**Hand-over after the visit to the welding cell builder**

They build arc welding cells for makers of seat frames and racking, and want a six-axis welding robot arm that hangs on a wall or column, leaving the floor free for fixtures. They expect to take 1,000 a year. It is a middle-priced product: cost matters, but a stopped cell costs their customers more.

We supply the arm with torch, crash sensor and wire feeder. Column, controller, welding source and wire drum are theirs. They have standardised on a four-roll feeder of about 6 kg; where it goes is up to us.

What they need:
- Reach of at least 1.45 m from the first axis to the wrist centre, 300° of swing about that axis, and torch tilt of 120° each way.
- 6 kg on the tool face, with its centre up to 250 mm ahead of the face and 100 mm off its axis.
- At least 190°/s on the three large axes and 400°/s on the three wrist axes.
- The wire tip returns within ±0.2 mm.
- No more than 210 kg complete, for their hoist.
- 250 A at 60% duty.

Fixed interfaces:
- The column has four M16 threads, 340 mm apart in height and 330 mm across.
- The arm's own foot must also fit their other stands: four M16 on a 250 mm square.
- The tool face has an 85 mm pilot, six M4 on a 68 mm circle and one dowel.
- Their cabinet feeds the motors with 200 V three-phase.

The arm works indoors among spatter, smoke and grinding dust, and must meet IP54. The torch reaches inside frames, so hoses must not catch there. Welding cables wear out first, and a fitter must be able to change them without touching the motor wiring.

When power fails the arm must not drop or lose its position. If the control fails, the arm must not run on round its first axis.

## Design

**1. What the wall does to the loads**

On a floor gravity puts no torque on the first axis (J1). Here it lies level, so gravity turns it. About 73 kg lies beyond the shoulder at full payload. With the arm stretched sideways its mean lever is near 0.95 m, so the arm puts 73 × 9.81 × 0.95 ≈ 680 N·m on J1, and the turret's own overhang adds some 20. Stretched straight out, J2 holds about 570 N·m and J3 about 175 N·m. These are mass estimates, still to be tested.

The payload's centre lies up to √(350² + 100²) = 364 mm from the J5 axis: 6 × 9.81 × 0.364 = 21.4 N·m on J4 or J5. J6 sees 6 × 9.81 × 0.1 = 5.9 N·m.

**2. Reach and the feeder's place**

The links are 150 mm of shoulder offset, 600 mm of upper arm, and a forearm of 860 mm set 200 mm off the elbow. Reach is 150 + 600 + √(200² + 860²) = 1,633 mm. A 640 mm forearm would be lighter, but reaches only 1,420 mm.

The feeder could stay on the column. The torch hose would then cross every joint, and the wire would be pushed much further. It rides behind the elbow instead, where it also balances part of the forearm. Torch cable, gas and wire run down the middle of a hollow forearm and through the hollow tool flange, so nothing hangs beside the torch inside a frame. Only beside the wrist beam does the hose lie open, as it needs room to bend there.

The upper arm stands on one side only. A fork would have to straddle elbow and feeder, some 250 mm, and would block the elbow from folding back.

**3. J1: turning with the cables inside**

A motor on the axis would be simplest, but the cables need that place. J1 therefore has a hollow 36:1 cycloidal reducer, with the motor beside it driving through 25 and 80 teeth, 115.2:1 in all. A pipe with a 54 mm bore takes the 29 mm servo bundle and the 19 mm welding pack side by side.

A runaway must end mechanically. A rigid stop would put the blow into castings and reducer, so a soft steel post with a 20 mm neck bends over a block and is then replaced. Its plastic moment, 20³/6 × about 500 MPa, is 670 N·m; through 50° it takes about 580 J.

**4. Torque, axis by axis**

| Axis | Needs at rest | Rated | Drive |
|---|---|---|---|
| J1 | about 700 N·m | 730 | 8 N·m motor, 115.2:1 |
| J2 | 570 | 600 | 8 N·m, 126:1 |
| J3 | 175 | 245 | 3.2 N·m, 126:1 |
| J4 | about 25, with the head and wrist beam | 68 | 1.27 N·m, 62:1 |
| J5 | about 29, with the head and J6's torque | 32 | 0.64 N·m, 82.9:1 |
| J6 | 5.9 | 15 | 0.64 N·m, 61.8:1 |

The J2 and J3 reducers carry their joints in their own main bearings. Every motor has a spring brake and an absolute encoder. J1's brake holds 19 × 115.2 ≈ 2,190 N·m. Four cells in the base keep the encoder counts.

**5. J4: no play at the end of a long arm**

The hollow spindle has a 68 mm bore and runs in two angular contact bearings. A hollow reducer would do, but two spur stages (17:112 and 17:160) leave the middle open and let the motor lie beside the barrel. Spur gears have play, so the last wheel is split. Six springs of 78 N on a 66 mm radius press the halves apart with 6 × 78 × 0.066 = 31 N·m, more than the load of about 25 N·m. Only the first stage keeps its play.

**6. J5 and J6: motors behind the wrist**

Motors on the head would load J5 and fill the hose passage. Two slim 200 W motors lie in a bay of the forearm instead. Each drives a spur pair and a hypoid pinion. The pinions pass 17 mm either side of the J5 axis, so both fit in one beam. One ring gear tilts the head; the other turns the hollow flange through a mitre pair. At a friction of 0.1 the J5 mesh passes 73%: 0.64 × 82.9 × 0.73 ≈ 39 N·m before the spur pair's losses.

**7. Materials and making at 1,000 a year**

- Base: sand-cast iron, as it does not move.
- Turret, upper arm, elbow, forearm, wrist beam and head: sand-cast A356, milled at the joints. Their hollow shapes suit cores, and light links spare J1.
- Wall plate: 20 mm S235, laser cut, with both bolt patterns. The foot keeps its own 250 mm square.
- Brackets, hood and tray: laser-cut, folded S355.
- Gears: 16MnCr5, hobbed and case hardened. Spindle, hub and flange: 42CrMo4, turned, with seats and seal tracks ground.
- Shoulder dome and elbow motor covers: injection-moulded ABS V0, with draft and sloping windows so that the moulds open straight.
- Feeder and torch insulators: phenolic laminate, which keeps welding current out of the arm.
- Bought: motors, three reducers, hypoid and mitre sets, bearings, seals, feeder, crash sensor and torch.

**8. Two cable packs**

250 A at 60% duty heats like 250 × √0.6 = 194 A without end, so the arc cable is 50 mm². Arc cable, gas hose and feeder cable form one pack with their own sockets. The servo harness is another. Two twin clips, on the upper arm and the elbow, hold both, each in its own loop. Either can be changed while the other stays connected.

**9. Assembly and service**

1. Screw the centre gear to the J1 reducer, the reducer into the turret and the turret to the base. Add cable pipe and J1 drive.
2. Fit the J2 reducer, stops, motor and upper arm.
3. Build the elbow on the bench. The split gear and countershaft go in together, already in mesh. Bolt the elbow to the arm.
4. Bolt the forearm to the spindle with a long key through its mouth.
5. Build the wrist on the bench, choose the shims for backlash, and slide it into the forearm.
6. Lay the servo harness; add feeder and welding pack.
7. Close the covers, run sealant round the underside of the foot, inside its bolts, bolt it to the wall plate, and add sensor and torch.

Witness dots mark each axis' zero. Plugs serve the oil rooms, and a sight glass shows the J4 oil.

**10. Check against the brief**

- Reach 1.45 m: met, 1,633 mm.
- Swing 300°: met without J1's limit switches, 340°; to be checked with them. They may take 20° at each end, but to stop the stretched arm's 580 J almost upright there, the brake alone needs up to 580 / 2,190 = 0.26 rad, or 15°. At 210°/s the other 5° last 0.024 s, probably less than its closing time, so the post must catch the rest. Tilt 120° each way: met, 140°.
- Payload 6 kg at the stated centre: to be tested. On estimate every axis holds it at rest, but J1 and J2 have only about 5% in hand, and J5 about a tenth, so long holds at full stretch need a heat test.
- Speeds: met for each axis alone: motor speed × 6 / ratio gives 213, 195, 238, 484, 485 and 651°/s. J6's motor also turns when J5 moves. At its 6,700 rpm the two speeds may add to only about 650°/s in the unfavourable direction, so 400°/s on both at once is missed. That needs J6 geared at 50:1 or less, unless the buyer can do without it.
- ±0.2 mm: to be tested, and doubtful where J5's load changes sides: its hypoid mesh is drawn with 0.02 mm of play along the pinion, or 0.02 / 23.5 × 655 ≈ 0.56 mm at the wire tip. The pair must be shimmed closer or preloaded.
- Mass 210 kg: met on estimate. The budget is 165 kg; with wiring it may come nearer 185 kg. To be weighed.
- 250 A at 60%: to be tested for heat, mainly in the sleeved 50 mm² cable.
- Column, foot, tool face and 200 V: met, with M16 at 340 × 330 mm and on a 250 mm square, an 85 mm pilot, six M4 on 68 mm, one dowel and 200 V motors.
- IP54: to be tested for motors, plugs and gear cases; missed in the base, whose room breathes through the cable pipe. Four tooling holes right through its 21.5 mm deck would let in dust as well, so they end 12 mm down, and sealant closes the joint under its foot. The pipe needs a rubber boot from the turret's deck up to the hood's cable clip, with a split seal round each pack at its top, so that the cables keep their length to twist; whether they can still twist freely has to be tested.
- Hoses clear of frames: met at the forearm's tube and the torch; to be tested beside the wrist beam, where the hose lies open and bows out past the tube; should it catch, the beam needs a guard. The loops at shoulder and elbow stay outside.
- Separate welding cables: missed in part. The motor wiring stays connected, but the connector box and the two twin clips hold both packs, so it is loosened there. The welding pack needs single clips of its own, and its sockets a separate plate on the base through which its inner clip can be reached; this costs another opening in the casting.
- Power failure: met by brakes and cells. The brakes hold 2,190, 2,390, 479, 81, 53 and 40 N·m on J1 to J6, more than each needs at rest.
- Runaway on J1: missed while the motor still drives, as the post's 580 J cover only the stretched arm; the post itself is to be tested. The J2 and J3 stops end only slow overruns; at full speed those axes rely on controller and brakes. Limit switches ahead of all these stops must cut motor power and close the brakes without the controller. Their trip angles have to be worked out and cost some travel, and the main socket has no free contacts for them.
- Cost: not costed.

Two more points stay open. The torch hose bends tightly over the full tilt and is a wearing part; its least radius has to be worked out and compared with its maker's limit. The buyer's controller must also keep the elbow from folding right back until the upper arm has left the J1 motor, which the feeder would strike; they have yet to agree to this.

Open points, not yet in the model that follows:
- Limit switches on J1, J2 and J3: they hold up any release.
- Boot over the cable pipe, and the welding pack's own clips and socket plate: they hold up delivery, but not trials.
- J5's closer or preloaded hypoid mesh, and J6's lower gearing unless the buyer can do without it: they too hold up delivery, but not trials.

design.py (build123d, millimetres) builds the pieces and their assembly, and ends with product, the parts list, where each made piece names the folder of its shop programs. Its other words: bodies: what moves as one, the first standing still; joins: how the copies of a body hold; joints: a tree, each at 0 in the pose drawn; couples: gears, screws, belts and cables; springs: their two ends; cables: drawn only; order: each copy with the way it comes from, and how far; show: about six seconds of the product at work; stands: false if it is held, hung or bolted down; mounted: what a wall, door or bench holds; window: a spring in windows of both bodies; part_of: the larger machine; yearly: how many are made in a year; spec: the ratings, loads, sizes and flows of such a product; drives: what moves each axis; tools: tool points with their payload; harnesses: wires and cables with their ends, holds and runs, cut to length. Part 1 of 5:

FILE: design.py
"""Six-axis arc welding robot with a long hollow forearm, on a wall, with wire feeder and torch."""
import math
from collections import namedtuple
from functools import cache

from build123d import *


# ---------------------------------------------------------------- axes
AXIS_HEIGHT = 651.1  # J1 above the tip of the torch
SHOULDER_OUT, SHOULDER_UP = 150, 450
ARM_LENGTH, ELBOW_OFFSET, FOREARM_LENGTH, FLANGE_OUT = 600, 200, 860, 100
POSE = {"J1": -4, "J2": -65, "J3": 14, "J4": 13, "J5": 51, "J6": 0}
TRAVEL = {"J1": (-170, 170), "J2": (-90, 160), "J3": (-185, 75), "J4": (-190, 190), "J5": (-140, 140), "J6": (-270, 270)}

# Each link's frame is that of a floor robot at zero: x forward, y to its left, z up.
WALL = Location(Plane((0, 0, AXIS_HEIGHT), x_dir=(0, 0, -1), z_dir=(0, -1, 0)))
TURRET = WALL * Rot(0, 0, POSE["J1"])
ARM = TURRET * Pos(SHOULDER_OUT, 0, SHOULDER_UP) * Rot(0, POSE["J2"], 0)
ELBOW = ARM * Pos(0, 0, ARM_LENGTH) * Rot(0, POSE["J3"], 0)
FOREARM = ELBOW * Pos(0, 0, ELBOW_OFFSET) * Rot(POSE["J4"], 0, 0)
HEAD = FOREARM * Pos(FOREARM_LENGTH, 0, 0) * Rot(0, POSE["J5"], 0)
FLANGE = HEAD * Rot(POSE["J6"], 0, 0)

# Sketch planes of a link. A level is z on PLAN, x on END, and the distance to the right of the middle on SIDE.
PLAN, END, SIDE = Plane.XY, Plane.YZ, Plane.XZ


def centred(plane, at):
    return Plane(plane.location * Pos(*at))


J2_ON_TURRET = centred(SIDE, (SHOULDER_OUT, SHOULDER_UP))
J3_ON_ARM = centred(SIDE, (0, ARM_LENGTH))
J4_ON_ELBOW = centred(END, (0, ELBOW_OFFSET))
J5_ON_BEAM = centred(SIDE, (FOREARM_LENGTH, 0))

# ---------------------------------------------------------------- standards
Thread = namedtuple("Thread", "pitch clearance head key counterbore")
METRIC = {3: Thread(0.5, 3.4, 5.5, 2.5, 6.5), 4: Thread(0.7, 4.5, 7, 3, 8), 5: Thread(0.8, 5.5, 8.5, 4, 10),
          6: Thread(1, 6.6, 10, 5, 11), 8: Thread(1.25, 9, 13, 6, 14), 10: Thread(1.5, 11, 16, 8, 17),
          12: Thread(1.75, 13.5, 18, 10, 20), 16: Thread(2, 18, 24, 14, 26)}  # ISO 4762 screws
WASHERS = {4: (4.3, 9, 0.8), 6: (6.4, 12, 1.6), 10: (10.5, 20, 2), 12: (13, 24, 2.5), 16: (17, 30, 3)}  # ISO 7089, 300 HV
FINE_PITCH = {8: 1, 16: 1.5}  # oil plugs and sight glass
KEY_RISE = {2: 0.8, 4: 1.5, 5: 2, 6: 2.5}  # DIN 6885: how far a key of this width stands out of its shaft
KEY_PLAY, CHIP_ROOM = 0.3, 2.5  # a blind bore goes on beyond its keyway
LEAD_IN = 0.5  # chamfer of seats, spigots and shaft ends
SPIGOT_PLAY = 0.04  # comes off each spigot
PRESS = 0.02  # interference of the ball bearing seats
SNUG = 0.01  # play of a g5 shaft or an H7 bore: thin crossed roller bearings keep their own clearance, and are held by their faces
MILLED_PLAY = 0.1  # more play in a seat that is too wide for the boring head
SLOT_PLAY = 0.5  # a dowel's room at each end of its slot
SHIM = 0.5  # shims and spacer sleeves are ground to the size found at the trial fit
PINCH = 0.2  # gap under the flange of a retainer, so that its screws squeeze the bearing ring
RUBBER, RUBBER_ROOM = 1.5, 1.25  # flat gaskets are squeezed by a sixth
RUN = 0.1  # play between the parts of a bought unit
CENTRE = ((0, 0),)
# Screws are class 12.9 and set with thread locker; gear case joints that have no O-ring or gasket, and the foot, get flange sealant


# ---------------------------------------------------------------- sketches and features
def polar(radius, angle, about=(0, 0)):
    return (about[0] + radius * math.cos(math.radians(angle)), about[1] + radius * math.sin(math.radians(angle)))


def ring(diameter, count, start=0, about=(0, 0)):
    return tuple(polar(diameter / 2, start + 360 * k / count, about) for k in range(count))


def corners(u0, u1, v0, v1):
    return ((u0, v0), (u1, v0), (u1, v1), (u0, v1))


def square(side):
    return corners(-side / 2, side / 2, -side / 2, side / 2)


def octagon(across, diagonal):
    a, b = across / 2, diagonal / math.sqrt(2) - across / 2
    return ((a, -b), (a, b), (b, a), (-b, a), (-a, b), (-a, -b), (-b, -a), (b, -a))


def both_sides(*half):
    return (*half, *((u, -v, *radius) for u, v, *radius in half[::-1]))


def shifted(points, by, closed=True):
    """The line through the points, moved to its left."""
    moved = []
    for k, p in enumerate(points):
        legs = [(points[k - 1], p)] * (closed or k > 0) + [(p, points[(k + 1) % len(points)])] * (closed or k < len(points) - 1)
        m, n = (Vector(a[1] - b[1], b[0] - a[0]).normalized() for a, b in (legs[0], legs[-1]))
        q = Vector(*p) + (m + n) * (by / (1 + m.dot(n)))
        moved.append((q.X, q.Y))
    return tuple(moved)


def outline(points, radius=0):
    """A polygon with rounded corners; a third number in a point is that corner's own radius."""
    radii = [p[2] if len(p) > 2 else radius for p in points]
    with BuildSketch(mode=Mode.PRIVATE) as sketch:
        Polygon(*(p[:2] for p in points), align=None)
        for size in sorted(set(radii) - {0}):
            spots = [Vector(*p[:2]) for p, r in zip(points, radii) if r == size]
            fillet([v for v in sketch.vertices() if any((Vector(v) - s).length < 1e-4 for s in spots)], size)
    return sketch.sketch


def discs(diameter, points=CENTRE):
    with BuildSketch(mode=Mode.PRIVATE) as sketch:
        with Locations(*points):
            Circle(diameter / 2)
    return sketch.sketch


def hexagon(across):
    return outline(ring(across / math.cos(math.radians(30)), 6))


def pad(plane, sketch, start, end, mode=Mode.ADD):
    return extrude(plane.offset(min(start, end)) * sketch, amount=abs(end - start), dir=plane.z_dir, mode=mode)


def pocket(plane, sketch, start, end):
    pad(plane, sketch, start, end, Mode.SUBTRACT)


def blend(plane, *sections, ruled=True, mode=Mode.ADD):
    loft([(plane.offset(level) * sketch).face() for level, sketch in sections], ruled=ruled, mode=mode)


def spin(profile, mode=Mode.ADD):
    revolve(Plane.XZ * outline(profile), axis=Axis.Z, mode=mode)


def folded(path, thickness):
    """Section of a bent sheet that lies to the left of the path; the inside radius is one and a half thicknesses."""
    other, inner = shifted(path, thickness, closed=False), 1.5 * thickness
    lefts = [(Vector(*b) - Vector(*a)).cross(Vector(*c) - Vector(*b)).Z > 0 for a, b, c in zip(path, path[1:], path[2:])]
    near = [(*p, inner + thickness * left) for p, left in zip(path[1:], lefts)]
    far = [(*p, inner + thickness * (not left)) for p, left in zip(other[1:], lefts)]
    return outline((path[0], *near, path[-1], other[-1], *far[::-1], other[0]))


class Turning(namedtuple("Turning", "outside inside edge arc", defaults=((), LEAD_IN, ()))):
    """A turned shape. Each side reads level, diameter, level, diameter ... level. Outer corners are chamfered; arc is level, diameter and radius of a round one."""

    def side(self, steps, way):
        radii, points = [d / 2 for d in steps[1::2]], []
        for k, r in enumerate(radii):
            for level, other, along in ((steps[2 * k], k - 1, 1), (steps[2 * k + 2], k + 1, -1)):
                proud = way * (r - radii[other]) if 0 <= other < len(radii) else math.inf
                broken = [(r - way * self.edge, level, 0), (r, level + along * self.edge, 0)][::along]
                arc = self.arc[2] if self.arc[:2] == (level, 2 * r) else 0
                points += broken if r and 0 < self.edge < proud and not arc else [(r, level, arc)]
        return points

    def outer(self):
        return self.side(self.outside, 1)

    def inner(self):
        return self.side(self.inside or (self.outside[0], 0, self.outside[-1]), -1)

    def profile(self):
        return self.outer() + self.inner()[::-1]


# A machined feature, from level top to level floor. size is a diameter, or the corner radius of a face or pocket.
Cut = namedtuple("Cut", "name kind plane top floor size points", defaults=(CENTRE,))
TAP_ROOM = 2  # pitches of tap drill below a blind thread


def machine(cuts):
    tools = []
    for cut in cuts:
        down = math.copysign(1, cut.floor - cut.top)
        if cut.kind == "slot":
            sketch = key_outline(cut.size, cut.points[0][1], cut.points[1][1])
        else:
            sketch = outline(cut.points, cut.size) if cut.kind in ("face", "pocket", "back strip") else discs(cut.size, cut.points)
        tools.append(pad(cut.plane, sketch, cut.top, cut.floor, Mode.PRIVATE))
        if cut.kind == "tap":
            pitch = METRIC[cut.size].pitch
            tools.append(pad(cut.plane, discs(cut.size - pitch, cut.points), cut.floor, cut.floor + down * TAP_ROOM * pitch, Mode.PRIVATE))
        if cut.kind == "seat":
            for at in cut.points:
                mouth = Plane(cut.plane.from_local_coords((*at, cut.top)), x_dir=cut.plane.x_dir, z_dir=cut.plane.z_dir * down)
                tools.append(Solid.make_cone(cut.size / 2 + LEAD_IN, cut.size / 2 - LEAD_IN, 2 * LEAD_IN, mouth))
    if tools:
        add(tools, mode=Mode.SUBTRACT)


class Screws(namedtuple("Screws", "name size length seat joint points way", defaults=(0,))):
    """Like cap screws: their heads bear at level seat, and the thread that they go into starts at level joint."""

    @property
    def down(self):
        return self.way or math.copysign(1, self.joint - self.seat)

    @property
    def thread_end(self):
        return self.seat + self.down * (self.length + 2 * METRIC[self.size].pitch)

    def holes(self, plane=PLAN, top=None, floor=None):
        return Cut(f"{self.name} holes", "drill", plane, self.seat if top is None else top,
                   self.joint if floor is None else floor, METRIC[self.size].clearance, self.points)

    def counterbores(self, top, plane=PLAN):
        return Cut(f"{self.name} counterbores", "bore", plane, top, self.seat, METRIC[self.size].counterbore, self.points)

    def tapped(self, plane=PLAN, through=None):
        kind, floor = ("tap", self.thread_end) if through is None else ("tap through", through)
        return Cut(f"{self.name} threads", kind, plane, self.joint, floor, self.size, self.points)

    def threads(self, plane=PLAN):
        return [{"male": False, "d": self.size, "pitch": METRIC[self.size].pitch, "from": list(plane.from_local_coords((*at, self.joint))),
                 "to": list(plane.from_local_coords((*at, self.thread_end)))} for at in self.points]

    def places(self, level=None):
        return [Pos(*at, self.seat if level is None else level) * Rot(180 * (self.down > 0), 0, 0) for at in self.points]


class Dowel(namedtuple("Dowel", "name size length joint at way")):
    """A pin across a joint; it is tight in the piece that way points to."""

    def hole(self, plane=PLAN, free=False):
        floor = self.joint + (-self.way if free else self.way) * (self.length / 2 + 1)
        return Cut(f"{self.name} dowel hole", "ream", plane, self.joint, floor, self.size + 0.02 * free, (self.at,))

    def place(self):
        return Pos(*self.at, self.joint - self.length / 2)

    def slot(self, plane=PLAN, toward=(0, 0)):
        """Takes the pin's free end; it points at the joint's pilot or at its other pin, so that the two never bind."""
        hole, angle = self.hole(plane, free=True), math.degrees(math.atan2(self.at[1] - toward[1], self.at[0] - toward[0]))
        half, long = hole.size / 2, self.size / 2 + SLOT_PLAY
        points = [polar(v, angle + 90, polar(u, angle, self.at)) for u, v in corners(-long, long, -half, half)]
        return hole._replace(name=f"{self.name} dowel slot", kind="pocket", size=self.size / 2 - SLOT_PLAY, points=points)


def zero_mark(plane, top, at):
    """A witness dot; the two of an axis stand in line at its zero, where the encoder is mastered."""
    return Cut("zero mark", "spot", plane, top, top - math.copysign(1, top), 3, (at,))


class Gear(namedtuple("Gear", "module teeth start end thinning", defaults=(0.02,))):
    """Involute spur teeth of 20 degrees between two levels, thinned by a share of the module; one tooth points along x."""

    @property
    def radius(self):
        return self.module * self.teeth / 2

    @property
    def tip(self):
        return self.module * (self.teeth + 2)

    @property
    def backlash(self):
        return self.thinning * self.module

    @property
    def base(self):
        return self.radius * math.cos(math.radians(20))

    def flank(self, r, side):
        pressure, roll = math.acos(self.base / self.radius), math.acos(min(self.base / r, 1))
        half = math.pi / 2 / self.teeth - self.backlash / 2 / self.radius - math.tan(roll) + roll + math.tan(pressure) - pressure
        return Vector(polar(r, side * math.degrees(half)))

    def gaps(self):
        """All that lies round the teeth."""
        flank, root, top = self.flank, self.radius - 1.25 * self.module, self.radius + 1.1 * self.module
        foot, pitch = max(root, self.base), 360 / self.teeth
        with BuildLine(mode=Mode.PRIVATE) as tooth:
            for side in (1, -1):
                ThreePointArc(flank(foot, side), flank(self.radius, side), flank(top, side))
                if foot > root:
                    Line(flank(root, side), flank(foot, side))
            Line(flank(top, 1), flank(top, -1))
            Line(flank(root, 1), flank(root, -1).rotate(Axis.Z, pitch))
        teeth = Wire([edge.rotate(Axis.Z, k * pitch) for k in range(self.teeth) for edge in tooth.edges()])
        return Face(Wire.make_circle(top + self.module), [teeth])

    def meshing(self, driver, driver_turn, direction):
        """The turn that puts this gear in mesh with a driver from which it lies in that direction."""
        return direction + 180 + 180 / self.teeth + (direction - driver_turn) * driver.teeth / self.teeth


def keyway_top(bore, width):
    return bore / 2 + KEY_RISE[width] + KEY_PLAY


def keyway_outline(bore, width):
    return outline(corners(0, keyway_top(bore, width), -width / 2, width / 2))


def key_outline(width, start, end):
    with BuildSketch(mode=Mode.PRIVATE) as sketch:
        with Locations((0, (start + end) / 2)):
            SlotOverall(abs(end - start), width, rotation=90)
    return sketch.sketch


def turned(shape, cuts=(), gear=None, keyway=None):
    with BuildPart() as part:
        spin(shape.profile())
        machine(cuts)
        if keyway:
            pocket(PLAN, keyway_outline(*keyway), shape.outside[0], shape.outside[-1])
        if gear:
            pocket(PLAN, gear.gaps(), gear.start, gear.end)
    return part.part


def stub_pinion(shape, gear, neck, screw, motor):
    """A pinion too small for a bore: its hub is keyed on the motor's shaft, and a screw goes through the teeth."""
    with BuildPart() as pinion:
        add(turned(shape, [screw.holes()], gear))
        pocket(PLAN, keyway_outline(motor.shaft, motor.key), motor.shoulder, shape.inside[2] - CHIP_ROOM)
        spin(corners(neck[1] / 2, gear.tip, neck[0], neck[2]), Mode.SUBTRACT)
    return pinion.part


# ---------------------------------------------------------------- bought: servo motors
Motor = namedtuple("Motor", "frame body cap pilot pilot_high circle screw flange shaft shoulder shaft_end key end_screw sockets")
MOTOR_130 = Motor(130, 150, 40, 110, 5, 145, 8, 14, 22, 8, 36, 6, 8, (17, 12))
MOTOR_80 = Motor(80, 120, 30, 70, 3, 90, 6, 8, 16, 5, 30, 5, 5, (12, 12))
MOTOR_60 = Motor(60, 92, 21, 50, 3, 70, 5, 7, 14, 4, 22, 5, 5, (12, 8))
MOTOR_42 = Motor(42, 138, 22, 30, 2.5, 46, 3, 6, 8, 3, 13, 2, 3, (12, 8))
SOCKET_HIGH = 10


def motor_sockets(motor):
    """Mouths of the power and the encoder socket: on the side, but on the slim wrist motors at the rear."""
    if motor is MOTOR_42:
        return [Plane((0, y, -motor.body - motor.cap - SOCKET_HIGH), z_dir=(0, 0, -1)) for y in (-9, 10)]
    return [Plane((motor.frame / 2 + SOCKET_HIGH, 0, z), z_dir=(1, 0, 0)) for z in (-0.82 * motor.body, -motor.body - motor.cap / 2)]


def motor_screws(name, motor, face, way, length, about=((0, 0),)):
    points = tuple(p for centre in about for p in ring(motor.circle, 4, 45, centre))
    return Screws(name, motor.screw, length, face - way * motor.flange, face, points)


def shaft_thread(motor):
    return Screws("shaft end", motor.end_screw, 2 * motor.end_screw + 2, motor.shaft_end + 1, motor.shaft_end, CENTRE)


def motor_core(motor, play):
    journal, core = motor.shaft + 4 + play, motor.frame / 2 + play
    return Turning((-motor.body - play, journal, -0.7 * motor.body - play, core, -motor.flange - 8 + play, journal, motor.shoulder), edge=0)


def make_motor(motor):
    waist = min(motor.frame, motor.circle - METRIC[motor.screw].head - 2)
    with BuildPart() as case:
        pad(PLAN, outline(square(motor.frame), motor.screw), -motor.flange, 0)
        pad(PLAN, outline(octagon(motor.frame, waist), 3), -motor.body, -motor.flange)
        pad(PLAN, outline(octagon(motor.frame - 4, waist - 4), 5), -motor.body - motor.cap, -motor.body)  # encoder cap
        chamfer(case.faces().sort_by(Axis.Z)[0].edges(), 2)
        spin(Turning((-1, motor.pilot - SPIGOT_PLAY, motor.pilot_high)).profile())
        for mouth, size in zip(motor_sockets(motor), motor.sockets):
            pad(mouth, discs(size), -SOCKET_HIGH - 3, 0)
            pocket(mouth, discs(size - 3), -1.5, 0)
        machine([motor_screws("flange", motor, 0, 1, 0).holes()])
        spin(motor_core(motor, RUN).profile(), Mode.SUBTRACT)
    return case.part


def make_motor_rotor(motor):
    with BuildPart() as rotor:
        spin(motor_core(motor, 0).profile())
        spin(Turning((0, motor.shaft, motor.shaft_end)).profile())
        pad(END, key_outline(motor.key, motor.shoulder + 1, motor.shaft_end - 1), 0, motor.shaft / 2 + KEY_RISE[motor.key])
        machine([shaft_thread(motor).tapped()])
    return rotor.part


# ---------------------------------------------------------------- bought: bearings, seals, small parts
Bearing = namedtuple("Bearing", "bore outside width")
BEARING_71901, BEARING_71818, BEARING_71820 = Bearing(12, 24, 6), Bearing(90, 115, 13), Bearing(100, 125, 13)
BEARING_7200, BEARING_7201 = Bearing(10, 30, 9), Bearing(12, 32, 10)
CROSSED_50, CROSSED_80 = Bearing(50, 80, 13), Bearing(80, 96, 8)
SEAL_50, SEAL_58, SEAL_60 = Bearing(50, 58, 4), Bearing(58, 72, 4), Bearing(60, 75, 8)
SEAL_75, SEAL_85, SEAL_110 = Bearing(75, 90, 6), Bearing(85, 97, 5), Bearing(110, 126, 7)
O_RING_CORD, O_RING_ROOM, O_RING_UNDER = 2.5, 2, 6  # squeezed by a fifth under the pilots of motors and reducers
O_RING_GROOVE, LIP_GRIP, SEAL_PRESS = 3.3, 0.6, 0.3
SEALING_RING, CLINCH_HOLE = (8.2, 12, 1), 8.7  # DIN 7603 for M8; hole for a self-clinching nut M6
OIL_PLUG, SIGHT_GLASS = (8, 8), (16, 8)  # thread and its length; the DIN 906 plug seals on its taper and lies flush
CLIP_BAND, CLIP_WIDE, CLIP_TAB = 2, 15, 9
TRUNK_D, ARM_TRUNK_D, WELD_BRANCH_D, WRIST_BRANCH_D = 29, 23, 19, 14  # cable bundles
CONDUIT_D, CONDUIT_BORE = 55, 41
CLAMP_AXIS, CLAMP_FOOT, CLAMP_SPAN, CLAMP_WIDE = 36, 8, 84, 32


def race(bearing, side):
    """The parting line of a bearing's rings; the rolling elements are drawn as a ridge on the inner one."""
    pitch, middle = (bearing.bore + bearing.outside) / 4, bearing.width / 2
    gap = (bearing.outside - bearing.bore) / 12
    if side < 0:
        return [(pitch - gap, 0), (pitch - gap, middle - gap), (pitch + gap, middle - gap), (pitch + 1.8 * gap, middle),
                (pitch + gap, middle + gap), (pitch - gap, middle + gap), (pitch - gap, bearing.width)]
    lip = pitch + gap + RUN / 4
    return [(lip, 0), (lip, middle - gap), (lip + 0.8 * gap, middle), (lip, middle + gap), (lip, bearing.width)]


def make_inner_ring(bearing):
    with BuildPart() as inner:
        spin([*race(bearing, -1), (bearing.bore / 2, bearing.width, LEAD_IN), (bearing.bore / 2, 0, LEAD_IN)])
    return inner.part


def make_outer_ring(bearing):
    with BuildPart() as outer:
        spin([*race(bearing, 1), (bearing.outside / 2, bearing.width, LEAD_IN), (bearing.outside / 2, 0, LEAD_IN)])
    return outer.part


NEEDLE_BEARING_BORE = 16  # shaft diameter, inside the needles
NEEDLE_BEARING_OD = 22  # outside diameter, once pressed in
NEEDLE_BEARING_L = 12  # width
NEEDLE_BEARING_NEEDLE = 2  # needle diameter
NEEDLE_BEARING_N = 22  # needles
NEEDLE_BEARING_WALL = 1.0  # cup wall


def make_needle_bearing_cup():
    with BuildPart() as cup:
        Cylinder(NEEDLE_BEARING_OD / 2, NEEDLE_BEARING_L)
        fillet(cup.edges().filter_by(GeomType.CIRCLE), 0.8 * NEEDLE_BEARING_WALL)  # drawn and rolled over
        Cylinder(NEEDLE_BEARING_OD / 2 - NEEDLE_BEARING_WALL, NEEDLE_BEARING_L - 2 * NEEDLE_BEARING_WALL, mode=Mode.SUBTRACT)
        Cylinder(NEEDLE_BEARING_BORE / 2 + 0.2 * NEEDLE_BEARING_NEEDLE, NEEDLE_BEARING_L, mode=Mode.SUBTRACT)  # the lips keep the cage in
    return Pos(0, 0, NEEDLE_BEARING_L / 2) * cup.part


def make_needle_bearing_needles():
    middle, room = (NEEDLE_BEARING_BORE + NEEDLE_BEARING_NEEDLE) / 2, NEEDLE_BEARING_L - 2 * NEEDLE_BEARING_WALL
    with BuildPart() as needles:
        Cylinder(middle + 0.25 * NEEDLE_BEARING_NEEDLE, room - 0.2)  # the cage
        Cylinder(middle - 0.2 * NEEDLE_BEARING_NEEDLE, room, mode=Mode.SUBTRACT)
        with PolarLocations(middle, NEEDLE_BEARING_N):
            Cylinder(NEEDLE_BEARING_NEEDLE / 2 - 0.01, room - 0.4 * NEEDLE_BEARING_NEEDLE - 0.6)
    return Pos(0, 0, NEEDLE_BEARING_L / 2) * needles.part


def make_lip_seal(seal):
    section = ((0.9, 0), (1, 0.12), (1, 0.88), (0.9, 1), (0.72, 1), (0.72, 0.3), (0.35, 0.3), (0.35, 0.9), (0.15, 0.9),
               (0, 0.75), (0, 0.6), (0.15, 0.3), (0.15, 0))
    bore, outside = seal.bore - LIP_GRIP, seal.outside + SEAL_PRESS
    with BuildPart() as lip:
        spin([(bore / 2 + a * (outside - bore) / 2, b * seal.width) for a, b in section])
    return lip.part


def make_o_ring(bore, cord):
    with BuildPart() as o_ring:
        Torus((bore + cord) / 2, cord / 2)
    return o_ring.part


def o_ring_groove(bore, face, way):
    spin(corners(bore / 2, bore / 2 + O_RING_GROOVE, *sorted((face, face + way * O_RING_ROOM))), Mode.SUBTRACT)


def plug_screws(name, face, way, points=CENTRE):
    """Screws that close a way for grease or oil, each on a copper ring."""
    return Screws(f"{name} plug", 8, 10, face - way * SEALING_RING[2], face, points)


def plug_seat(plug, top, plane):
    return plug._replace(seat=plug.joint).counterbores(top, plane)


def oil_ports(name, plane, top, floor, points):
    return Cut(f"{name} oil ports", "fine tap", plane, top, floor, OIL_PLUG[0], points)


def make_oil_plug():
    with BuildPart() as plug:
        spin(Turning((-OIL_PLUG[1], OIL_PLUG[0], 0)).profile())
        pocket(PLAN, hexagon(4), -4, 0)
    return plug.part


def make_sight_glass():
    with BuildPart() as glass:
        spin(Turning((-SIGHT_GLASS[1], SIGHT_GLASS[0], 0, 22, 2)).profile())
        pad(PLAN, hexagon(19), 2, 7)
        pocket(PLAN, discs(14), 5.5, 7)
        pocket(PLAN, discs(3, ring(9, 4, 45)), 5, 5.5)  # the reflector's holes
    return glass.part


def make_clinch_nut():
    return turned(Turning((-0.9, CLINCH_HOLE, 0, 11, 4), (-0.9, 6, 4), 0))


def make_washer(bore, outside, thickness):
    return turned(Turning((0, outside, thickness), (0, bore, thickness), 0))


def make_dowel(diameter, length):
    return turned(Turning((0, diameter, length)))


@cache
def make_cap_screw(size, length):
    with BuildPart() as screw:
        spin(Turning((-length, size, 0, METRIC[size].head, size), edge=size / 10).profile())
        pocket(PLAN, hexagon(METRIC[size].key), 0.45 * size, size)
    return screw.part


def make_key(width, length):
    with BuildPart() as key:
        pad(END, key_outline(width, 0, length), 0, width)
    return key.part


def make_standoff(size, length):
    with BuildPart() as standoff:
        pad(PLAN, hexagon(METRIC[size].head), 0, length)
        spin(Turning((-1.6 * size, size, 1)).profile())
        pocket(PLAN, discs(size), length - 2.5 * size, length)
    return standoff.part


def standoff_threads(size, length):
    return [{"male": male, "d": size, "pitch": METRIC[size].pitch, "from": [0, 0, a], "to": [0, 0, b]}
            for male, a, b in ((True, 0, -1.6 * size), (False, length, length - 2.5 * size))]


def clip_eye(bundle, side=-1):
    return (side * (bundle / 2 + CLIP_TAB), bundle / 2 + CLIP_BAND)


def make_p_clip(*bundles):
    """A second bundle lies in a second loop, on the other side of the screw."""
    eyes = [clip_eye(bundle, side) for bundle, side in zip(bundles, (-1, 1))]
    with BuildPart() as clip:
        pad(PLAN, outline(corners(eyes[0][0], max(eyes[-1][0], CLIP_WIDE / 2), -CLIP_WIDE / 2, CLIP_WIDE / 2)), 0, CLIP_BAND)
        for bundle, eye in zip(bundles, eyes):
            pad(SIDE, discs(bundle + 2 * CLIP_BAND - RUN, [eye]), -CLIP_WIDE / 2, CLIP_WIDE / 2)
            pocket(SIDE, discs(bundle + RUN, [eye]), -CLIP_WIDE / 2, CLIP_WIDE / 2)
        pocket(PLAN, discs(METRIC[6].clearance), 0, CLIP_BAND)
    return clip.part


def make_conduit_clamp():
    with BuildPart() as clamp:
        pad(PLAN, outline(corners(-CLAMP_SPAN / 2 - 8, CLAMP_SPAN / 2 + 8, -CLAMP_WIDE / 2, CLAMP_WIDE / 2), 5), 0, CLAMP_FOOT)
        pad(SIDE, outline(corners(-CONDUIT_D / 2, CONDUIT_D / 2, 0, CLAMP_AXIS - 8)), -CLAMP_WIDE / 2, CLAMP_WIDE / 2)
        pad(SIDE, discs(CONDUIT_D + 13, [(0, CLAMP_AXIS)]), -CLAMP_WIDE / 2, CLAMP_WIDE / 2)
        pad(SIDE, outline(corners(-34, -14, CLAMP_AXIS + 10, CLAMP_AXIS + 42), 4), -CLAMP_WIDE / 3, CLAMP_WIDE / 3)  # latch
        pocket(SIDE, discs(CONDUIT_D, [(0, CLAMP_AXIS)]), -CLAMP_WIDE / 2, CLAMP_WIDE / 2)
        pocket(PLAN, discs(METRIC[6].clearance, ring(CLAMP_SPAN, 2)), 0, CLAMP_FOOT)
    return clamp.part


def make_blanking_plug(hole, wall):
    return turned(Turning((-wall - 4, hole + 3, -wall - 1, hole + 1.5, 0, hole + 6, 2), (-wall - 4, hole - 8, -1, 0, 2)))


# ---------------------------------------------------------------- base and J1
STOCK = 2.5  # machining stock on cast faces
WALL_PLATE, WALL_PLATE_THICK = corners(-195, 195, -270, 178), 20
WALL_BOLTS = Screws("wall", 16, 45, 0, -WALL_PLATE_THICK, corners(-170, 170, -235, 95))  # into the column
WIRE_HOSE_D = 8  # leads the welding wire from its drum to the feeder
FOOT, FOOT_THICK, FOOT_BOLT_SQUARE = 283, 22, 250
FOOT_SEAT = FOOT_THICK - 2
FOOT_BOLTS = Screws("foot", 16, 40, FOOT_SEAT + WASHERS[16][2], 0, square(FOOT_BOLT_SQUARE))
WALL_PLATE_THREADS = [FOOT_BOLTS.tapped(through=-WALL_PLATE_THICK)]
BASE_TOP, BASE_CEILING, BASE_WALL = 200, 178.5, 8
BASE_ROWS = ((FOOT_THICK, 276, 314), (150, 268, 292), (BASE_TOP, 252, 258))  # level, across flats, across the cut corners
BASE_PAD = 142  # rear and side pad, from the axis
REAR_PAD, REAR_WINDOW = corners(-76, 76, 10, 190), corners(-46, 46, 52, 166)
SIDE_PAD, BATTERY_WINDOW = corners(-66, 66, 10, 178), corners(-52, 52, 72, 160)
J1_STOP_RADIUS, J1_LUG, J1_LUG_UNDER = 175, both_sides((122, -42), (210, -33, 14)), 166
J1_SEAT, J1_FOOT_D, J1_CARRIER_D, J1_BORE, J1_TOP = 196, 150, 176, 86, 262
J1_CASE_UNDER, TURRET_UNDER, J1_PILOT_TOP, J1_PILOT, J1_CASE_D = 203, 250, 259, 194, 250
J1_CARRIER = Turning((J1_SEAT, J1_FOOT_D - SPIGOT_PLAY, J1_CASE_UNDER, J1_CARRIER_D, 218, J1_CARRIER_D - 12, 242, J1_CARRIER_D, J1_TOP),
                     (J1_SEAT, J1_BORE, 244, 92, 254, J1_BORE, J1_TOP))
J1_CASE = Turning((J1_CASE_UNDER, J1_CASE_D, TURRET_UNDER, J1_PILOT - SPIGOT_PLAY, J1_PILOT_TOP),
                  (J1_CASE_UNDER, J1_CARRIER_D + RUN, 218 + RUN, J1_CARRIER_D - 12 + RUN, 242 - RUN, J1_CARRIER_D + RUN, J1_PILOT_TOP))
J1_WHEEL, J1_PINION, J1_REDUCTION = Gear(2, 80, 268, 284), Gear(2, 25, 17, 37), 36
J1_GEAR_BORE, J1_GEAR_WEB, J1_MOTOR_ANGLE = 66, 276, 101
J1_SLEEVE = Turning((206, J1_BORE - RUN, 244 + RUN, 92 - RUN, 254 - RUN, J1_BORE - RUN, J1_WHEEL.start, J1_GEAR_BORE, 272), (206, 62, 272))
CENTRE_GEAR = Turning((J1_WHEEL.start, J1_WHEEL.tip, J1_WHEEL.end), (J1_WHEEL.start, J1_GEAR_BORE, J1_GEAR_WEB, 136, J1_WHEEL.end))
J1_PINION_BLANK = Turning((MOTOR_130.shoulder, 38, J1_PINION.start, J1_PINION.tip, J1_PINION.end), (MOTOR_130.shoulder, MOTOR_130.shaft, J1_PINION.end))
J1_UNDER = BASE_CEILING + STOCK  # the faced underside of the base's deck
CABLE_PIPE = Turning((J1_UNDER - 5, 92, J1_UNDER, SEAL_60.bore, 304), (J1_UNDER - 5, 54, 304), 1)
J1_CARRIER_SCREWS = Screws("J1 carrier", 10, 35, J1_UNDER, J1_SEAT, ring(118, 12, 15))
J1_CASE_CIRCLE = 228
J1_CASE_SCREWS = Screws("J1 case", 10, 40, 230, TURRET_UNDER, ring(J1_CASE_CIRCLE, 8, J1_MOTOR_ANGLE + 22.5))
CARRIER_DOWEL, CASE_DOWEL = (8, 20), (6, 16)  # a changed reducer goes back on the same zero
J1_CARRIER_DOWEL = Dowel("J1 carrier", *CARRIER_DOWEL, J1_SEAT, (62, 0), 1)
J1_CASE_DOWEL = Dowel("J1 case", *CASE_DOWEL, TURRET_UNDER, polar(J1_CASE_CIRCLE / 2, J1_MOTOR_ANGLE - 90), -1)
CENTRE_GEAR_SCREWS = Screws("centre gear", 5, 16, J1_GEAR_WEB, J1_WHEEL.start, ring(76, 6))
PIPE_SCREWS = Screws("cable pipe", 4, 12, J1_UNDER - 5, J1_UNDER, ring(78, 4, 45))
BASE_POSTS, BASE_POST_LONG = ((-70, 36), (-70, -36)), 130  # they carry the clips of the two harnesses
BASE_POST_THREAD = Screws("harness post", 6, 11, J1_UNDER - 1, J1_UNDER, BASE_POSTS)
BASE_CLIP_SCREWS = Screws("base clip", 6, 12, J1_UNDER - BASE_POST_LONG - CLIP_BAND, J1_UNDER - BASE_POST_LONG, BASE_POSTS)
# A stop of J2 or J3 is sunk into a bored seat, which takes the blow; its screw only keeps it there. It strikes through a buffer
BUFFER, STOP_SUNK, STOP_GRIP = (25, 36, 16), 24, 9
STOP_SLEEVE = Turning((-STOP_SUNK, BUFFER[0] - SPIGOT_PLAY, BUFFER[2], 29, 18), (-STOP_SUNK, METRIC[8].clearance, STOP_GRIP, METRIC[8].counterbore, 18))
# J1 has a deforming stop. At an overrun the soft steel post bends over the flat block with 17 to 24 kN, which castings and reducer bear, and takes
# the 575 J of the stretched arm at full speed in 50 degrees; it is then replaced
POST_D, POST_NECK, POST_ROOT, POST_SUNK = 45, 20, 256, 42
STOP_POST = Turning((BASE_TOP + 2, POST_NECK, POST_ROOT, POST_D - SPIGOT_PLAY, TURRET_UNDER + POST_SUNK), arc=(POST_ROOT, POST_NECK, 6))
STOP_BLOCK, BLOCK_CORNER, BLOCK_SEAT, BLOCK_TOP = corners(J1_STOP_RADIUS - 24, J1_STOP_RADIUS + 24, -18, 18), 5.5, BASE_TOP - 8, BASE_TOP + 18


def stop_screws(name, face, points):
    return Screws(name, 8, 45, face + STOP_GRIP, face - STOP_SUNK, points)


def stop_seats(stops, plane=PLAN):
    return Cut(f"{stops.name} seats", "seat", plane, stops.joint + STOP_SUNK, stops.joint, BUFFER[0], stops.points)


BASE_STOP = Screws("stop block", 10, 35, BLOCK_TOP - 11, BLOCK_SEAT, ring(22, 2, about=(J1_STOP_RADIUS, 0)))
SHEET, LID_SEAT = 2, -BASE_PAD - RUBBER_ROOM
BOX, BOX_FLANGE, BOX_FACE, BOX_WALL, BOX_PANEL = corners(-54, 54, 46, 182), corners(-76, 76, 40, 188), -212, 6, 3
BOX_SCREWS = Screws("connector box", 5, 16, LID_SEAT - 6, -BASE_PAD, corners(-67, 67, 60, 168))
BATTERY_COVER, BATTERY_LIP, BATTERY_GASKET = (-64, 64, 56, 176), 14, corners(-64, 64, 62, 170)
BATTERY_SCREWS = Screws("battery cover", 4, 10, LID_SEAT - SHEET, -BASE_PAD, corners(-58, 58, 76, 156))
BOARD_SIZE, BOARD_CORNER, BOARD_THICK, BOARD_HOLES, BOARD_POST = (98, 80), 4, 1.6, corners(-44, 44, -35, 35), 8
BOARD_PLANE = centred(SIDE, (0, 116))
BOARD_UNDER = LID_SEAT - SHEET + BOARD_POST
BOARD_SCREWS = Screws("battery board", 3, 8, BOARD_UNDER + BOARD_THICK, BOARD_UNDER, BOARD_HOLES)
BOARD_POST_HOLE, CELL_HOLDERS = 4.2, ((19, 10), (19, -25))
MAIN_SOCKET, MAIN_SOCKET_HOLE = (0, 84), corners(-32.5, 32.5, -17.5, 17.5)  # heavy-duty connector, size 10B
MAIN_SOCKET_SCREWS = Screws("main socket", 4, 10, -BOX_PANEL, 0, corners(-41.5, 41.5, -16, 16))
EARTH_SCREW = Screws("earth", 6, 10, J1_UNDER, J1_UNDER, (polar(78, 240),), 1)  # on bare metal
J1_CARRIER_O_RING = 94
WELD_SOCKET, GAS_SOCKET, FEEDER_SOCKET = (0, 128), (26, 152), (-26, 152)
PANEL_SOCKETS = ((WELD_SOCKET, 20), (GAS_SOCKET, 14), (FEEDER_SOCKET, 20))  # place and hole
BASE_CUTS = (
    Cut("mounting face", "face", PLAN, -STOCK, 0, 0, square(FOOT + 4)),
    Cut("deck underside", "bore", PLAN, BASE_CEILING, J1_UNDER, 170),
    Cut("pipe bore", "seat", PLAN, J1_UNDER, BASE_TOP, SEAL_60.bore + SPIGOT_PLAY),
    Cut("pipe O-ring rebate", "bore", PLAN, J1_UNDER, J1_UNDER + O_RING_ROOM, SEAL_60.bore + 2 * O_RING_GROOVE),
    PIPE_SCREWS.tapped(), BASE_POST_THREAD.tapped(), EARTH_SCREW.tapped(),
    FOOT_BOLTS.holes(top=0, floor=FOOT_THICK),
    Cut("reducer seat", "seat", PLAN, BASE_TOP, J1_SEAT, J1_FOOT_D), J1_CARRIER_SCREWS.holes(top=J1_SEAT, floor=J1_UNDER), J1_CARRIER_DOWEL.slot(),
    Cut("stop block seat", "pocket", PLAN, BASE_TOP, BLOCK_SEAT, BLOCK_CORNER, shifted(STOP_BLOCK, -MILLED_PLAY / 2)),
    BASE_STOP.tapped(through=J1_LUG_UNDER), zero_mark(PLAN, BASE_TOP, (J1_CASE_D / 2 + 5, 0)),
    Cut("foot spot faces", "deep spot", PLAN, FOOT_THICK, FOOT_SEAT, 36, FOOT_BOLTS.points),
)
TOOLING_HOLES = Cut("tooling holes", "drill", PLAN, BASE_TOP, BASE_TOP - 12, 8, ring(232, 4, 45))  # blind, to keep dust out of the base's room
BASE_JIG_CUTS = (TOOLING_HOLES, BOX_SCREWS.tapped(END), BATTERY_SCREWS.tapped(SIDE))
SOCKET_PLANE, SOCKET_CORNER = centred(END, MAIN_SOCKET), 3.5
BOX_CUTS = (
    Cut("flange face", "face", END, LID_SEAT + STOCK, LID_SEAT, 0, BOX_FLANGE), BOX_SCREWS.holes(END, LID_SEAT, BOX_SCREWS.seat),
    Cut("panel face", "face", END, BOX_FACE - STOCK, BOX_FACE, 0, BOX),
    Cut("main socket window", "pocket", SOCKET_PLANE, BOX_FACE, BOX_FACE + BOX_PANEL + 0.5, SOCKET_CORNER, MAIN_SOCKET_HOLE),
    MAIN_SOCKET_SCREWS.holes(SOCKET_PLANE, BOX_FACE, BOX_FACE + BOX_PANEL),
    *(Cut("socket hole", "drill", END, BOX_FACE, BOX_FACE + BOX_PANEL, hole + 0.5, (at,)) for at, hole in PANEL_SOCKETS),
)
GASKETS = {"Box gasket": (BOX_FLANGE, REAR_WINDOW, BOX_SCREWS), "Battery gasket": (BATTERY_GASKET, BATTERY_WINDOW, BATTERY_SCREWS)}
GASKET_CORNER = 6


def wall_plate_blank():
    with BuildPart() as plate:
        pad(PLAN, outline(WALL_PLATE, 8), -WALL_PLATE_THICK, 0)
        machine([WALL_BOLTS.holes()])
    return plate.part


def make_wall_plate():
    return machined(wall_plate_blank(), WALL_PLATE_THREADS)


@cache
def base_casting():
    with BuildPart() as base:
        blend(PLAN, (-STOCK, outline(square(FOOT), 16)), (FOOT_THICK, outline(square(FOOT - 1), 16)))
        blend(PLAN, *((z, outline(octagon(a, d), 24)) for z, a, d in BASE_ROWS))
        pad(END, outline(REAR_PAD, 8), -BASE_PAD, -100)
        pad(SIDE, outline(SIDE_PAD, 8), -BASE_PAD, -100)
        pad(PLAN, outline(J1_LUG), J1_LUG_UNDER, BASE_TOP)
        room = ((-STOCK, *BASE_ROWS[0][1:]), BASE_ROWS[1], (BASE_CEILING, 258, 272))
        blend(PLAN, *((z, outline(octagon(a - 2 * BASE_WALL, d - 2 * BASE_WALL), 16)) for z, a, d in room), mode=Mode.SUBTRACT)
        pocket(PLAN, discs(SEAL_60.bore - 2 * STOCK), BASE_CEILING, BASE_TOP)
        pocket(END, outline(REAR_WINDOW, 12), -BASE_PAD, -100)
        pocket(SIDE, outline(BATTERY_WINDOW, 6), -BASE_PAD, -100)
    return base.part


def machined(casting, cuts):
    with BuildPart() as part:
        add(casting)
        machine(cuts)
    return part.part


def make_base():
    return machined(base_casting(), BASE_JIG_CUTS + BASE_CUTS)


@cache
def box_casting():
    with BuildPart() as box:
        pad(END, outline(BOX_FLANGE, 8), BOX_SCREWS.seat, LID_SEAT + STOCK)
        blend(END, (BOX_SCREWS.seat, outline(BOX, 8)), (BOX_FACE - STOCK, outline(shifted(BOX, 1.5), 8)))
        blend(END, (LID_SEAT + STOCK, outline(shifted(BOX, BOX_WALL), 3)), (BOX_FACE + BOX_PANEL, outline(shifted(BOX, BOX_WALL + 1.5), 3)), mode=Mode.SUBTRACT)
    return box.part


def make_connector_box():
    return machined(box_casting(), BOX_CUTS)


def make_gasket(edge, window, screws):
    with BuildPart() as gasket:
        pad(PLAN, outline(edge, GASKET_CORNER) - outline(window, GASKET_CORNER), 0, RUBBER)
        machine([screws.holes(top=RUBBER, floor=0)])
    return gasket.part


def make_main_socket():
    with BuildPart() as socket:
        pad(PLAN, outline(corners(-46.5, 46.5, -21.5, 21.5), 4), 0, 10)
        pad(PLAN, outline(corners(-36.5, 36.5, -20, 20), 4), 10, 29)
        pocket(PLAN, outline(MAIN_SOCKET_HOLE, 2), 14, 29)
        pad(SIDE, discs(6, [(-20, 20), (20, 20)]), 19, 25)  # latch pins
        pad(SIDE, discs(6, [(-20, 20), (20, 20)]), -25, -19)
        pad(PLAN, outline(shifted(MAIN_SOCKET_HOLE, 0.5), SOCKET_CORNER), -SOCKET_HIGH, 0)
        machine([MAIN_SOCKET_SCREWS.tapped()])
    return socket.part


def make_panel_socket(thread):
    with BuildPart() as socket:
        spin(Turning((-SOCKET_HIGH, thread, 1, thread + 2, 22)).profile())
        pad(PLAN, hexagon(thread + 4), 0, 5)
        pocket(PLAN, discs(thread - 6), 8, 22)
    return socket.part


def make_panel_nut(thread):
    with BuildPart() as nut:
        pad(PLAN, hexagon(thread + 4), 0, 3)
        pocket(PLAN, discs(thread), 0, 3)
    return nut.part


def make_battery_cover():
    left, right, low, high = BATTERY_COVER
    with BuildPart() as cover:
        pad(END, folded(((BATTERY_LIP - LID_SEAT, high), (-LID_SEAT, high), (-LID_SEAT, low), (BATTERY_LIP - LID_SEAT, low)), SHEET), left, right)
        machine([BATTERY_SCREWS.holes(SIDE)])
        pocket(BOARD_PLANE, discs(BOARD_POST_HOLE, BOARD_HOLES), LID_SEAT - SHEET, LID_SEAT)
    return cover.part


def make_battery_board():
    with BuildPart() as board:
        with BuildSketch():
            RectangleRounded(*BOARD_SIZE, BOARD_CORNER)
            with Locations(*BOARD_HOLES):
                Circle(1.6, mode=Mode.SUBTRACT)
            with Locations(*CELL_HOLDERS), Locations((-27.2, 0), (-27.2, 15)):
                Circle(1.65, mode=Mode.SUBTRACT)
        extrude(amount=BOARD_THICK)
    return board.part


def make_j1_carrier():
    with BuildPart() as carrier:
        add(turned(J1_CARRIER, [J1_CARRIER_SCREWS.tapped(), J1_CARRIER_DOWEL.hole()]))
        o_ring_groove(J1_CARRIER_O_RING, J1_SEAT, 1)
    return carrier.part


def make_j1_case():
    with BuildPart() as case:
        add(turned(J1_CASE, [J1_CASE_SCREWS.holes(), J1_CASE_SCREWS.counterbores(J1_CASE_UNDER), J1_CASE_DOWEL.hole(),
                             zero_mark(END, J1_CASE_D / 2, (0, J1_CASE_UNDER + 4))]))
        o_ring_groove(J1_PILOT - SPIGOT_PLAY, TURRET_UNDER, -1)
    return case.part


def make_j1_sleeve():
    return turned(J1_SLEEVE, [CENTRE_GEAR_SCREWS.tapped()])


def make_cable_pipe():
    return turned(CABLE_PIPE, [PIPE_SCREWS.holes()])


def make_centre_gear():
    return turned(CENTRE_GEAR, [CENTRE_GEAR_SCREWS.holes()], J1_WHEEL)


def make_j1_pinion():
    return turned(J1_PINION_BLANK, gear=J1_PINION, keyway=(MOTOR_130.shaft, MOTOR_130.key))


# ---------------------------------------------------------------- turret and J2
TURRET_D, DECK, GEAR_ROOM, EAR_TOP = 254, 302, 288, 302
J1_MOTOR_AT = polar(J1_WHEEL.radius + J1_PINION.radius, J1_MOTOR_ANGLE)
J1_MOTOR_PLANE = centred(PLAN, J1_MOTOR_AT)
CHEEK_IN, CHEEK_OUT, CHEEK_FRONT, CHEEK_TOP, CHEEK_CORNER = 42, 90, 245, 545, 30
CHEEK = ((50, 256), (138, 256), (CHEEK_FRONT, 390), (CHEEK_FRONT, 499), (201, CHEEK_TOP), (90, CHEEK_TOP), (-12, 436), (-34, 290))
CHIN = ((CHEEK_IN + 8, ((90, 254), (140, 254), (205, 340), (172, 340), (90, 298))),
        (-45, ((90, 254), (134, 254), (146, 286), (128, 298), (90, 298))))  # gusset under the J2 motor
CHIN_CORNER, CHIN_ROOT, CHEEK_ROOT = 6, 16, 8  # the cheek carries the whole arm, and runs into gusset and deck on wide fillets
CHEEK_LUG = Cut("hose clip thread", "tap through", SIDE, CHEEK_IN, CHEEK_IN + 16, 6, ((6, 466),))
LIFTING_PAD, LIFTING_TOP = corners(91, 209, -74, -43), CHEEK_TOP + 3
EYEBOLT_HOLES, EQUIPMENT_HOLES = (ring(span, 2, about=(SHOULDER_OUT, -58)) for span in (86, 34))  # the outer two take DIN 580 M12 eyebolts
ARM_BOSS_IN, ARM_IN, ARM_OUT = 116, 94, 155
Reducer = namedtuple("Reducer", "start rear pilot_start pilot face flange flange_end case_end carrier output bore ratio")
J2_REDUCER = Reducer(56, 120, 71, 151, CHEEK_OUT, 183, 106, ARM_BOSS_IN - 2, 128, ARM_BOSS_IN + 3, 38, 126)

REDUCER_ROOM, J2_SPOT, J3_SPOT = 2, 143, 118  # round a reducer's rear plate; levels of the washers under the carrier screws
J2_CASE_SCREWS = Screws("J2 case", 8, 30, J2_REDUCER.flange_end, CHEEK_OUT, ring(168, 16))
J2_CARRIER_SCREWS = Screws("J2 carrier", 10, 45, J2_SPOT + WASHERS[10][2], J2_REDUCER.output, ring(100, 12, 15))
J2_CASE_DOWEL = Dowel("J2 case", *CASE_DOWEL, CHEEK_OUT, polar(84, 11), 1)
J2_CARRIER_DOWEL = Dowel("J2 carrier", *CARRIER_DOWEL, J2_REDUCER.output, (0, 35), -1)
J2_INPUT = Turning((MOTOR_130.shoulder, 36, 42, 20, 58), (MOTOR_130.shoulder, MOTOR_130.shaft, 37, METRIC[8].clearance, 58))
J2_INPUT_SCREW = Screws("J2 input", 8, 35, 58, MOTOR_130.shaft_end, CENTRE)
J1_PINION_WASHER = (8.4, 28, 3)
J1_PINION_SCREW = Screws("J1 pinion", 8, 16, J1_PINION.end + J1_PINION_WASHER[2], MOTOR_130.shaft_end, CENTRE)
J1_MOTOR_SCREWS = motor_screws("J1 motor", MOTOR_130, DECK, -1, 30, [J1_MOTOR_AT])
J2_MOTOR_SCREWS = motor_screws("J2 motor", MOTOR_130, CHEEK_IN, 1, 30)
J1_STOP = Screws("J1 stop", 12, 30, EAR_TOP + WASHERS[12][2], STOP_POST.outside[-1], CENTRE)
POST_PLANE = centred(PLAN, (-J1_STOP_RADIUS, 0))
STOP_EAR = both_sides((-100, 50), (-212, 34, 32))
J2_STOPS = stop_screws("J2 stop", CHEEK_OUT, [polar(112, 90 - end - way * 16.5) for end, way in zip(TRAVEL["J2"], (-1, 1))])
HOOD_SHEET, HOOD_TOP, HOOD_IN, HOOD_OUT, HOOD_SPAN = 3, 500, 35, 174, (-88, 46)
HOOD = ((2, DECK), (HOOD_IN, DECK), (HOOD_IN, HOOD_TOP), (HOOD_OUT - 6, HOOD_TOP))
HOOD_SIDE = ((106, HOOD_TOP - HOOD_SHEET), (HOOD_OUT, HOOD_TOP - HOOD_SHEET), (HOOD_OUT, 278))  # laps under the hood
HOOD_SIDE_SCREWS = Screws("hood side", 6, 12, -HOOD_OUT - HOOD_SHEET, -HOOD_OUT, ((-56, 288), (16, 288)))
HOOD_SCREWS = Screws("motor hood", 6, 10, DECK + HOOD_SHEET, DECK, ((-78, 14), (-54, 14)))
HOOD_CLIP_SCREW = Screws("hood clip", 6, 10, HOOD_SHEET - HOOD_IN + CLIP_BAND, HOOD_SHEET - HOOD_IN, ((TRUNK_D / 2 + CLIP_TAB - 10, 480),))
TOP_CLAMP_AT = (-8, 126)
TOP_CLAMP_SCREWS = Screws("top clamp", 6, 18, HOOD_TOP + HOOD_SHEET + CLAMP_FOOT, HOOD_TOP + HOOD_SHEET, ring(CLAMP_SPAN, 2, 0, TOP_CLAMP_AT))
DECK_CLIP_SCREW = Screws("deck clip", 6, 12, DECK + STOCK + CLIP_BAND, DECK + STOCK, ((-48, -78),))
LOOP_POST = 65  # holds the start of the J2 cable loop outside the arm, in the sector that the arm never reaches
LOOP_CLIP_SCREW = Screws("loop clip", 6, 12, CHEEK_OUT + LOOP_POST + CLIP_BAND, CHEEK_OUT + LOOP_POST, ((48, 322),))
LOOP_POST_THREAD = Screws("loop post", 6, 11, CHEEK_OUT + 1, CHEEK_OUT, LOOP_CLIP_SCREW.points)
COVER_WALL, COVER_DRAFT, WINDOW_DRAFT = 3, 1.5, 3  # core and cavity shut on each other at the windows' draft
DOME = ((66, 348), (196, 348), (240, 392), (240, 498), (200, 538), (92, 538), (66, 512))
DOME_END, DOME_CORNER, DOME_CROWN, DOME_STEP_AT, DOME_STEP = -160, 42, 34, -112, 2.5
DOME_WINDOW = corners(110, 172, 340, 362)  # for the motor's plugs
DOME_SCREWS = Screws("dome", 5, 12, CHEEK_IN - COVER_WALL, CHEEK_IN, ((57, 462), (57, 396), (86, 344)))
J1_PLUG = plug_screws("J1 grease", DECK, -1, ((60, 8), (-66, -5)))
J2_PLUG = plug_screws("J2 grease", CHEEK_FRONT - 2, -1, ((-59, SHOULDER_UP - 20),))
CARRIER_O_RING = 44  # between the J2 and J3 carriers and the arm
TURRET_TOOLING = Cut("tooling holes", "drill", PLAN, TURRET_UNDER, DECK + STOCK, 8, (polar(116, 236), polar(116, 281)))
TURRET_CUTS = (
    Cut("underside", "face", PLAN, TURRET_UNDER - STOCK, TURRET_UNDER, 0, corners(-214, 142, -130, 178)),
    Cut("J1 case seat", "seat", PLAN, TURRET_UNDER, J1_TOP + 1, J1_PILOT + MILLED_PLAY),
    Cut("centre gear room", "bore", PLAN, J1_TOP + 1, GEAR_ROOM, J1_WHEEL.tip + 6),
    Cut("pipe seal seat", "seat", PLAN, GEAR_ROOM, GEAR_ROOM + SEAL_60.width + 1, SEAL_60.outside),
    Cut("pipe passage", "bore", PLAN, GEAR_ROOM + SEAL_60.width + 1, DECK + STOCK, SEAL_60.bore + 3),
    J1_CASE_SCREWS.tapped(), J1_CASE_DOWEL.slot(), TURRET_TOOLING,
    Cut("stop post seat", "seat", POST_PLANE, TURRET_UNDER, TURRET_UNDER + POST_SUNK, POST_D), J1_STOP.holes(POST_PLANE, TURRET_UNDER + POST_SUNK, EAR_TOP + STOCK),
    Cut("stop post spot face", "spot", POST_PLANE, EAR_TOP + STOCK, EAR_TOP, 28), DECK_CLIP_SCREW.tapped(),
    Cut("deck", "pocket", PLAN, DECK + STOCK, DECK, 12, corners(-140, 90, -12, 186)),
    Cut("J1 motor seat", "seat", J1_MOTOR_PLANE, DECK, DECK - MOTOR_130.pilot_high - O_RING_ROOM, MOTOR_130.pilot),
    Cut("pinion room", "bore", J1_MOTOR_PLANE, DECK - MOTOR_130.pilot_high - O_RING_ROOM, TURRET_UNDER + 3, J1_PINION.tip + 6),
    J1_MOTOR_SCREWS.tapped(), HOOD_SCREWS.tapped(), J1_PLUG.tapped(through=GEAR_ROOM),
    Cut("lifting pad", "pocket", PLAN, LIFTING_TOP + STOCK, LIFTING_TOP, 11, shifted(LIFTING_PAD, -6)),
    Cut("eyebolt threads", "tap", PLAN, LIFTING_TOP, LIFTING_TOP - 26, 12, EYEBOLT_HOLES),
    Cut("equipment threads", "tap", PLAN, LIFTING_TOP, LIFTING_TOP - 14, 8, EQUIPMENT_HOLES),
    Cut("outer cheek", "pocket", SIDE, CHEEK_OUT + STOCK, CHEEK_OUT, 12, corners(-50, 260, DECK + 4, 560)),
    Cut("J2 case seat", "seat", J2_ON_TURRET, CHEEK_OUT, J2_REDUCER.pilot_start - O_RING_ROOM, J2_REDUCER.pilot),
    Cut("J2 reducer room", "bore", J2_ON_TURRET, J2_REDUCER.pilot_start - O_RING_ROOM, J2_REDUCER.start - REDUCER_ROOM, J2_REDUCER.rear + 2 * REDUCER_ROOM),
    J2_CASE_SCREWS.tapped(J2_ON_TURRET), J2_CASE_DOWEL.slot(J2_ON_TURRET),
    stop_seats(J2_STOPS, J2_ON_TURRET), J2_STOPS.tapped(J2_ON_TURRET), LOOP_POST_THREAD.tapped(SIDE),
    Cut("J2 motor face", "pocket", J2_ON_TURRET, CHEEK_IN - STOCK, CHEEK_IN, 12, square(MOTOR_130.frame + 14)),
    Cut("J2 motor seat", "seat", J2_ON_TURRET, CHEEK_IN, CHEEK_IN + MOTOR_130.pilot_high + O_RING_ROOM, MOTOR_130.pilot),
    J2_MOTOR_SCREWS.tapped(J2_ON_TURRET), DOME_SCREWS.tapped(SIDE),
    plug_seat(J2_PLUG, CHEEK_FRONT, END), J2_PLUG.tapped(END), Cut("J2 grease way", "drill", END, J2_PLUG.joint, 204, 6.8, J2_PLUG.points),
)


@cache
def turret_casting():
    with BuildPart() as chin:
        blend(SIDE, *((level, outline(points)) for level, points in CHIN))
        fillet(chin.edges().group_by(Axis.Y)[1], CHIN_CORNER)
        pad(SIDE, outline(shifted(CHEEK, -2 * CHIN_ROOT)), CHEEK_IN, CHEEK_IN + CHIN_ROOT)
        fillet(chin.edges(Select.NEW), CHIN_ROOT)
        pad(SIDE, outline(CHEEK, CHEEK_CORNER), -CHEEK_OUT, CHEEK_OUT, Mode.INTERSECT)
    with BuildPart() as turret:
        pad(PLAN, discs(TURRET_D), TURRET_UNDER - STOCK, DECK + STOCK)
        blend(J1_MOTOR_PLANE, (TURRET_UNDER - STOCK, outline(square(96), 24)), (274, outline(square(136), 14)), (DECK + STOCK, outline(square(136), 14)))
        pad(PLAN, outline(corners(60, 138, -80, 45), 20), TURRET_UNDER - STOCK, 280)
        pad(PLAN, outline(STOP_EAR), TURRET_UNDER - STOCK, EAR_TOP + STOCK)
        blend(SIDE, *((level, outline(CHEEK, CHEEK_CORNER)) for level in (CHEEK_IN, 78)), (CHEEK_OUT + STOCK, outline(shifted(CHEEK, 3), 40)))
        fillet(turret.edges(Select.NEW).group_by(Axis.Z)[-1].filter_by_position(Axis.Y, -CHEEK_OUT, 0), CHEEK_ROOT)
        add(chin.part)
        pad(J2_ON_TURRET, outline(square(MOTOR_130.frame + 4), 10), CHEEK_IN - STOCK, CHEEK_IN)
        pad(SIDE, discs(20, HOOD_SIDE_SCREWS.points), 10 - HOOD_OUT, -HOOD_OUT)
        pad(SIDE, discs(26, CHEEK_LUG.points), CHEEK_LUG.top, CHEEK_LUG.floor)
        pad(PLAN, outline(LIFTING_PAD, 6), CHEEK_TOP - 20, LIFTING_TOP + STOCK)
        pocket(PLAN, discs(J1_WHEEL.tip), TURRET_UNDER - STOCK, GEAR_ROOM - STOCK)
        pocket(PLAN, discs(SEAL_60.bore - STOCK), TURRET_UNDER, DECK + STOCK)
        pocket(J2_ON_TURRET, discs(70), CHEEK_IN - STOCK, CHEEK_OUT + STOCK)
        pocket(J2_ON_TURRET, discs(J2_REDUCER.rear - 2), J2_REDUCER.start + 1, CHEEK_OUT + STOCK)
        pocket(SIDE, outline(((-14, 322), (22, 322), (22, 452), (2, 430)), 8), CHEEK_IN, 76)
    return turret.part


def make_turret():
    return machined(turret_casting(), (*TURRET_CUTS, HOOD_SIDE_SCREWS.tapped(SIDE), CHEEK_LUG))


def make_stop_sleeve():
    return turned(STOP_SLEEVE)


STOP_BLOCK_CUTS = (BASE_STOP.counterbores(BLOCK_TOP), BASE_STOP.holes())


def make_stop_block():
    with BuildPart() as block:
        pad(PLAN, outline(STOP_BLOCK, BLOCK_CORNER), BLOCK_SEAT, BLOCK_TOP)
        machine(STOP_BLOCK_CUTS)
    return block.part


def make_stop_post():
    return turned(STOP_POST, [J1_STOP.tapped()])
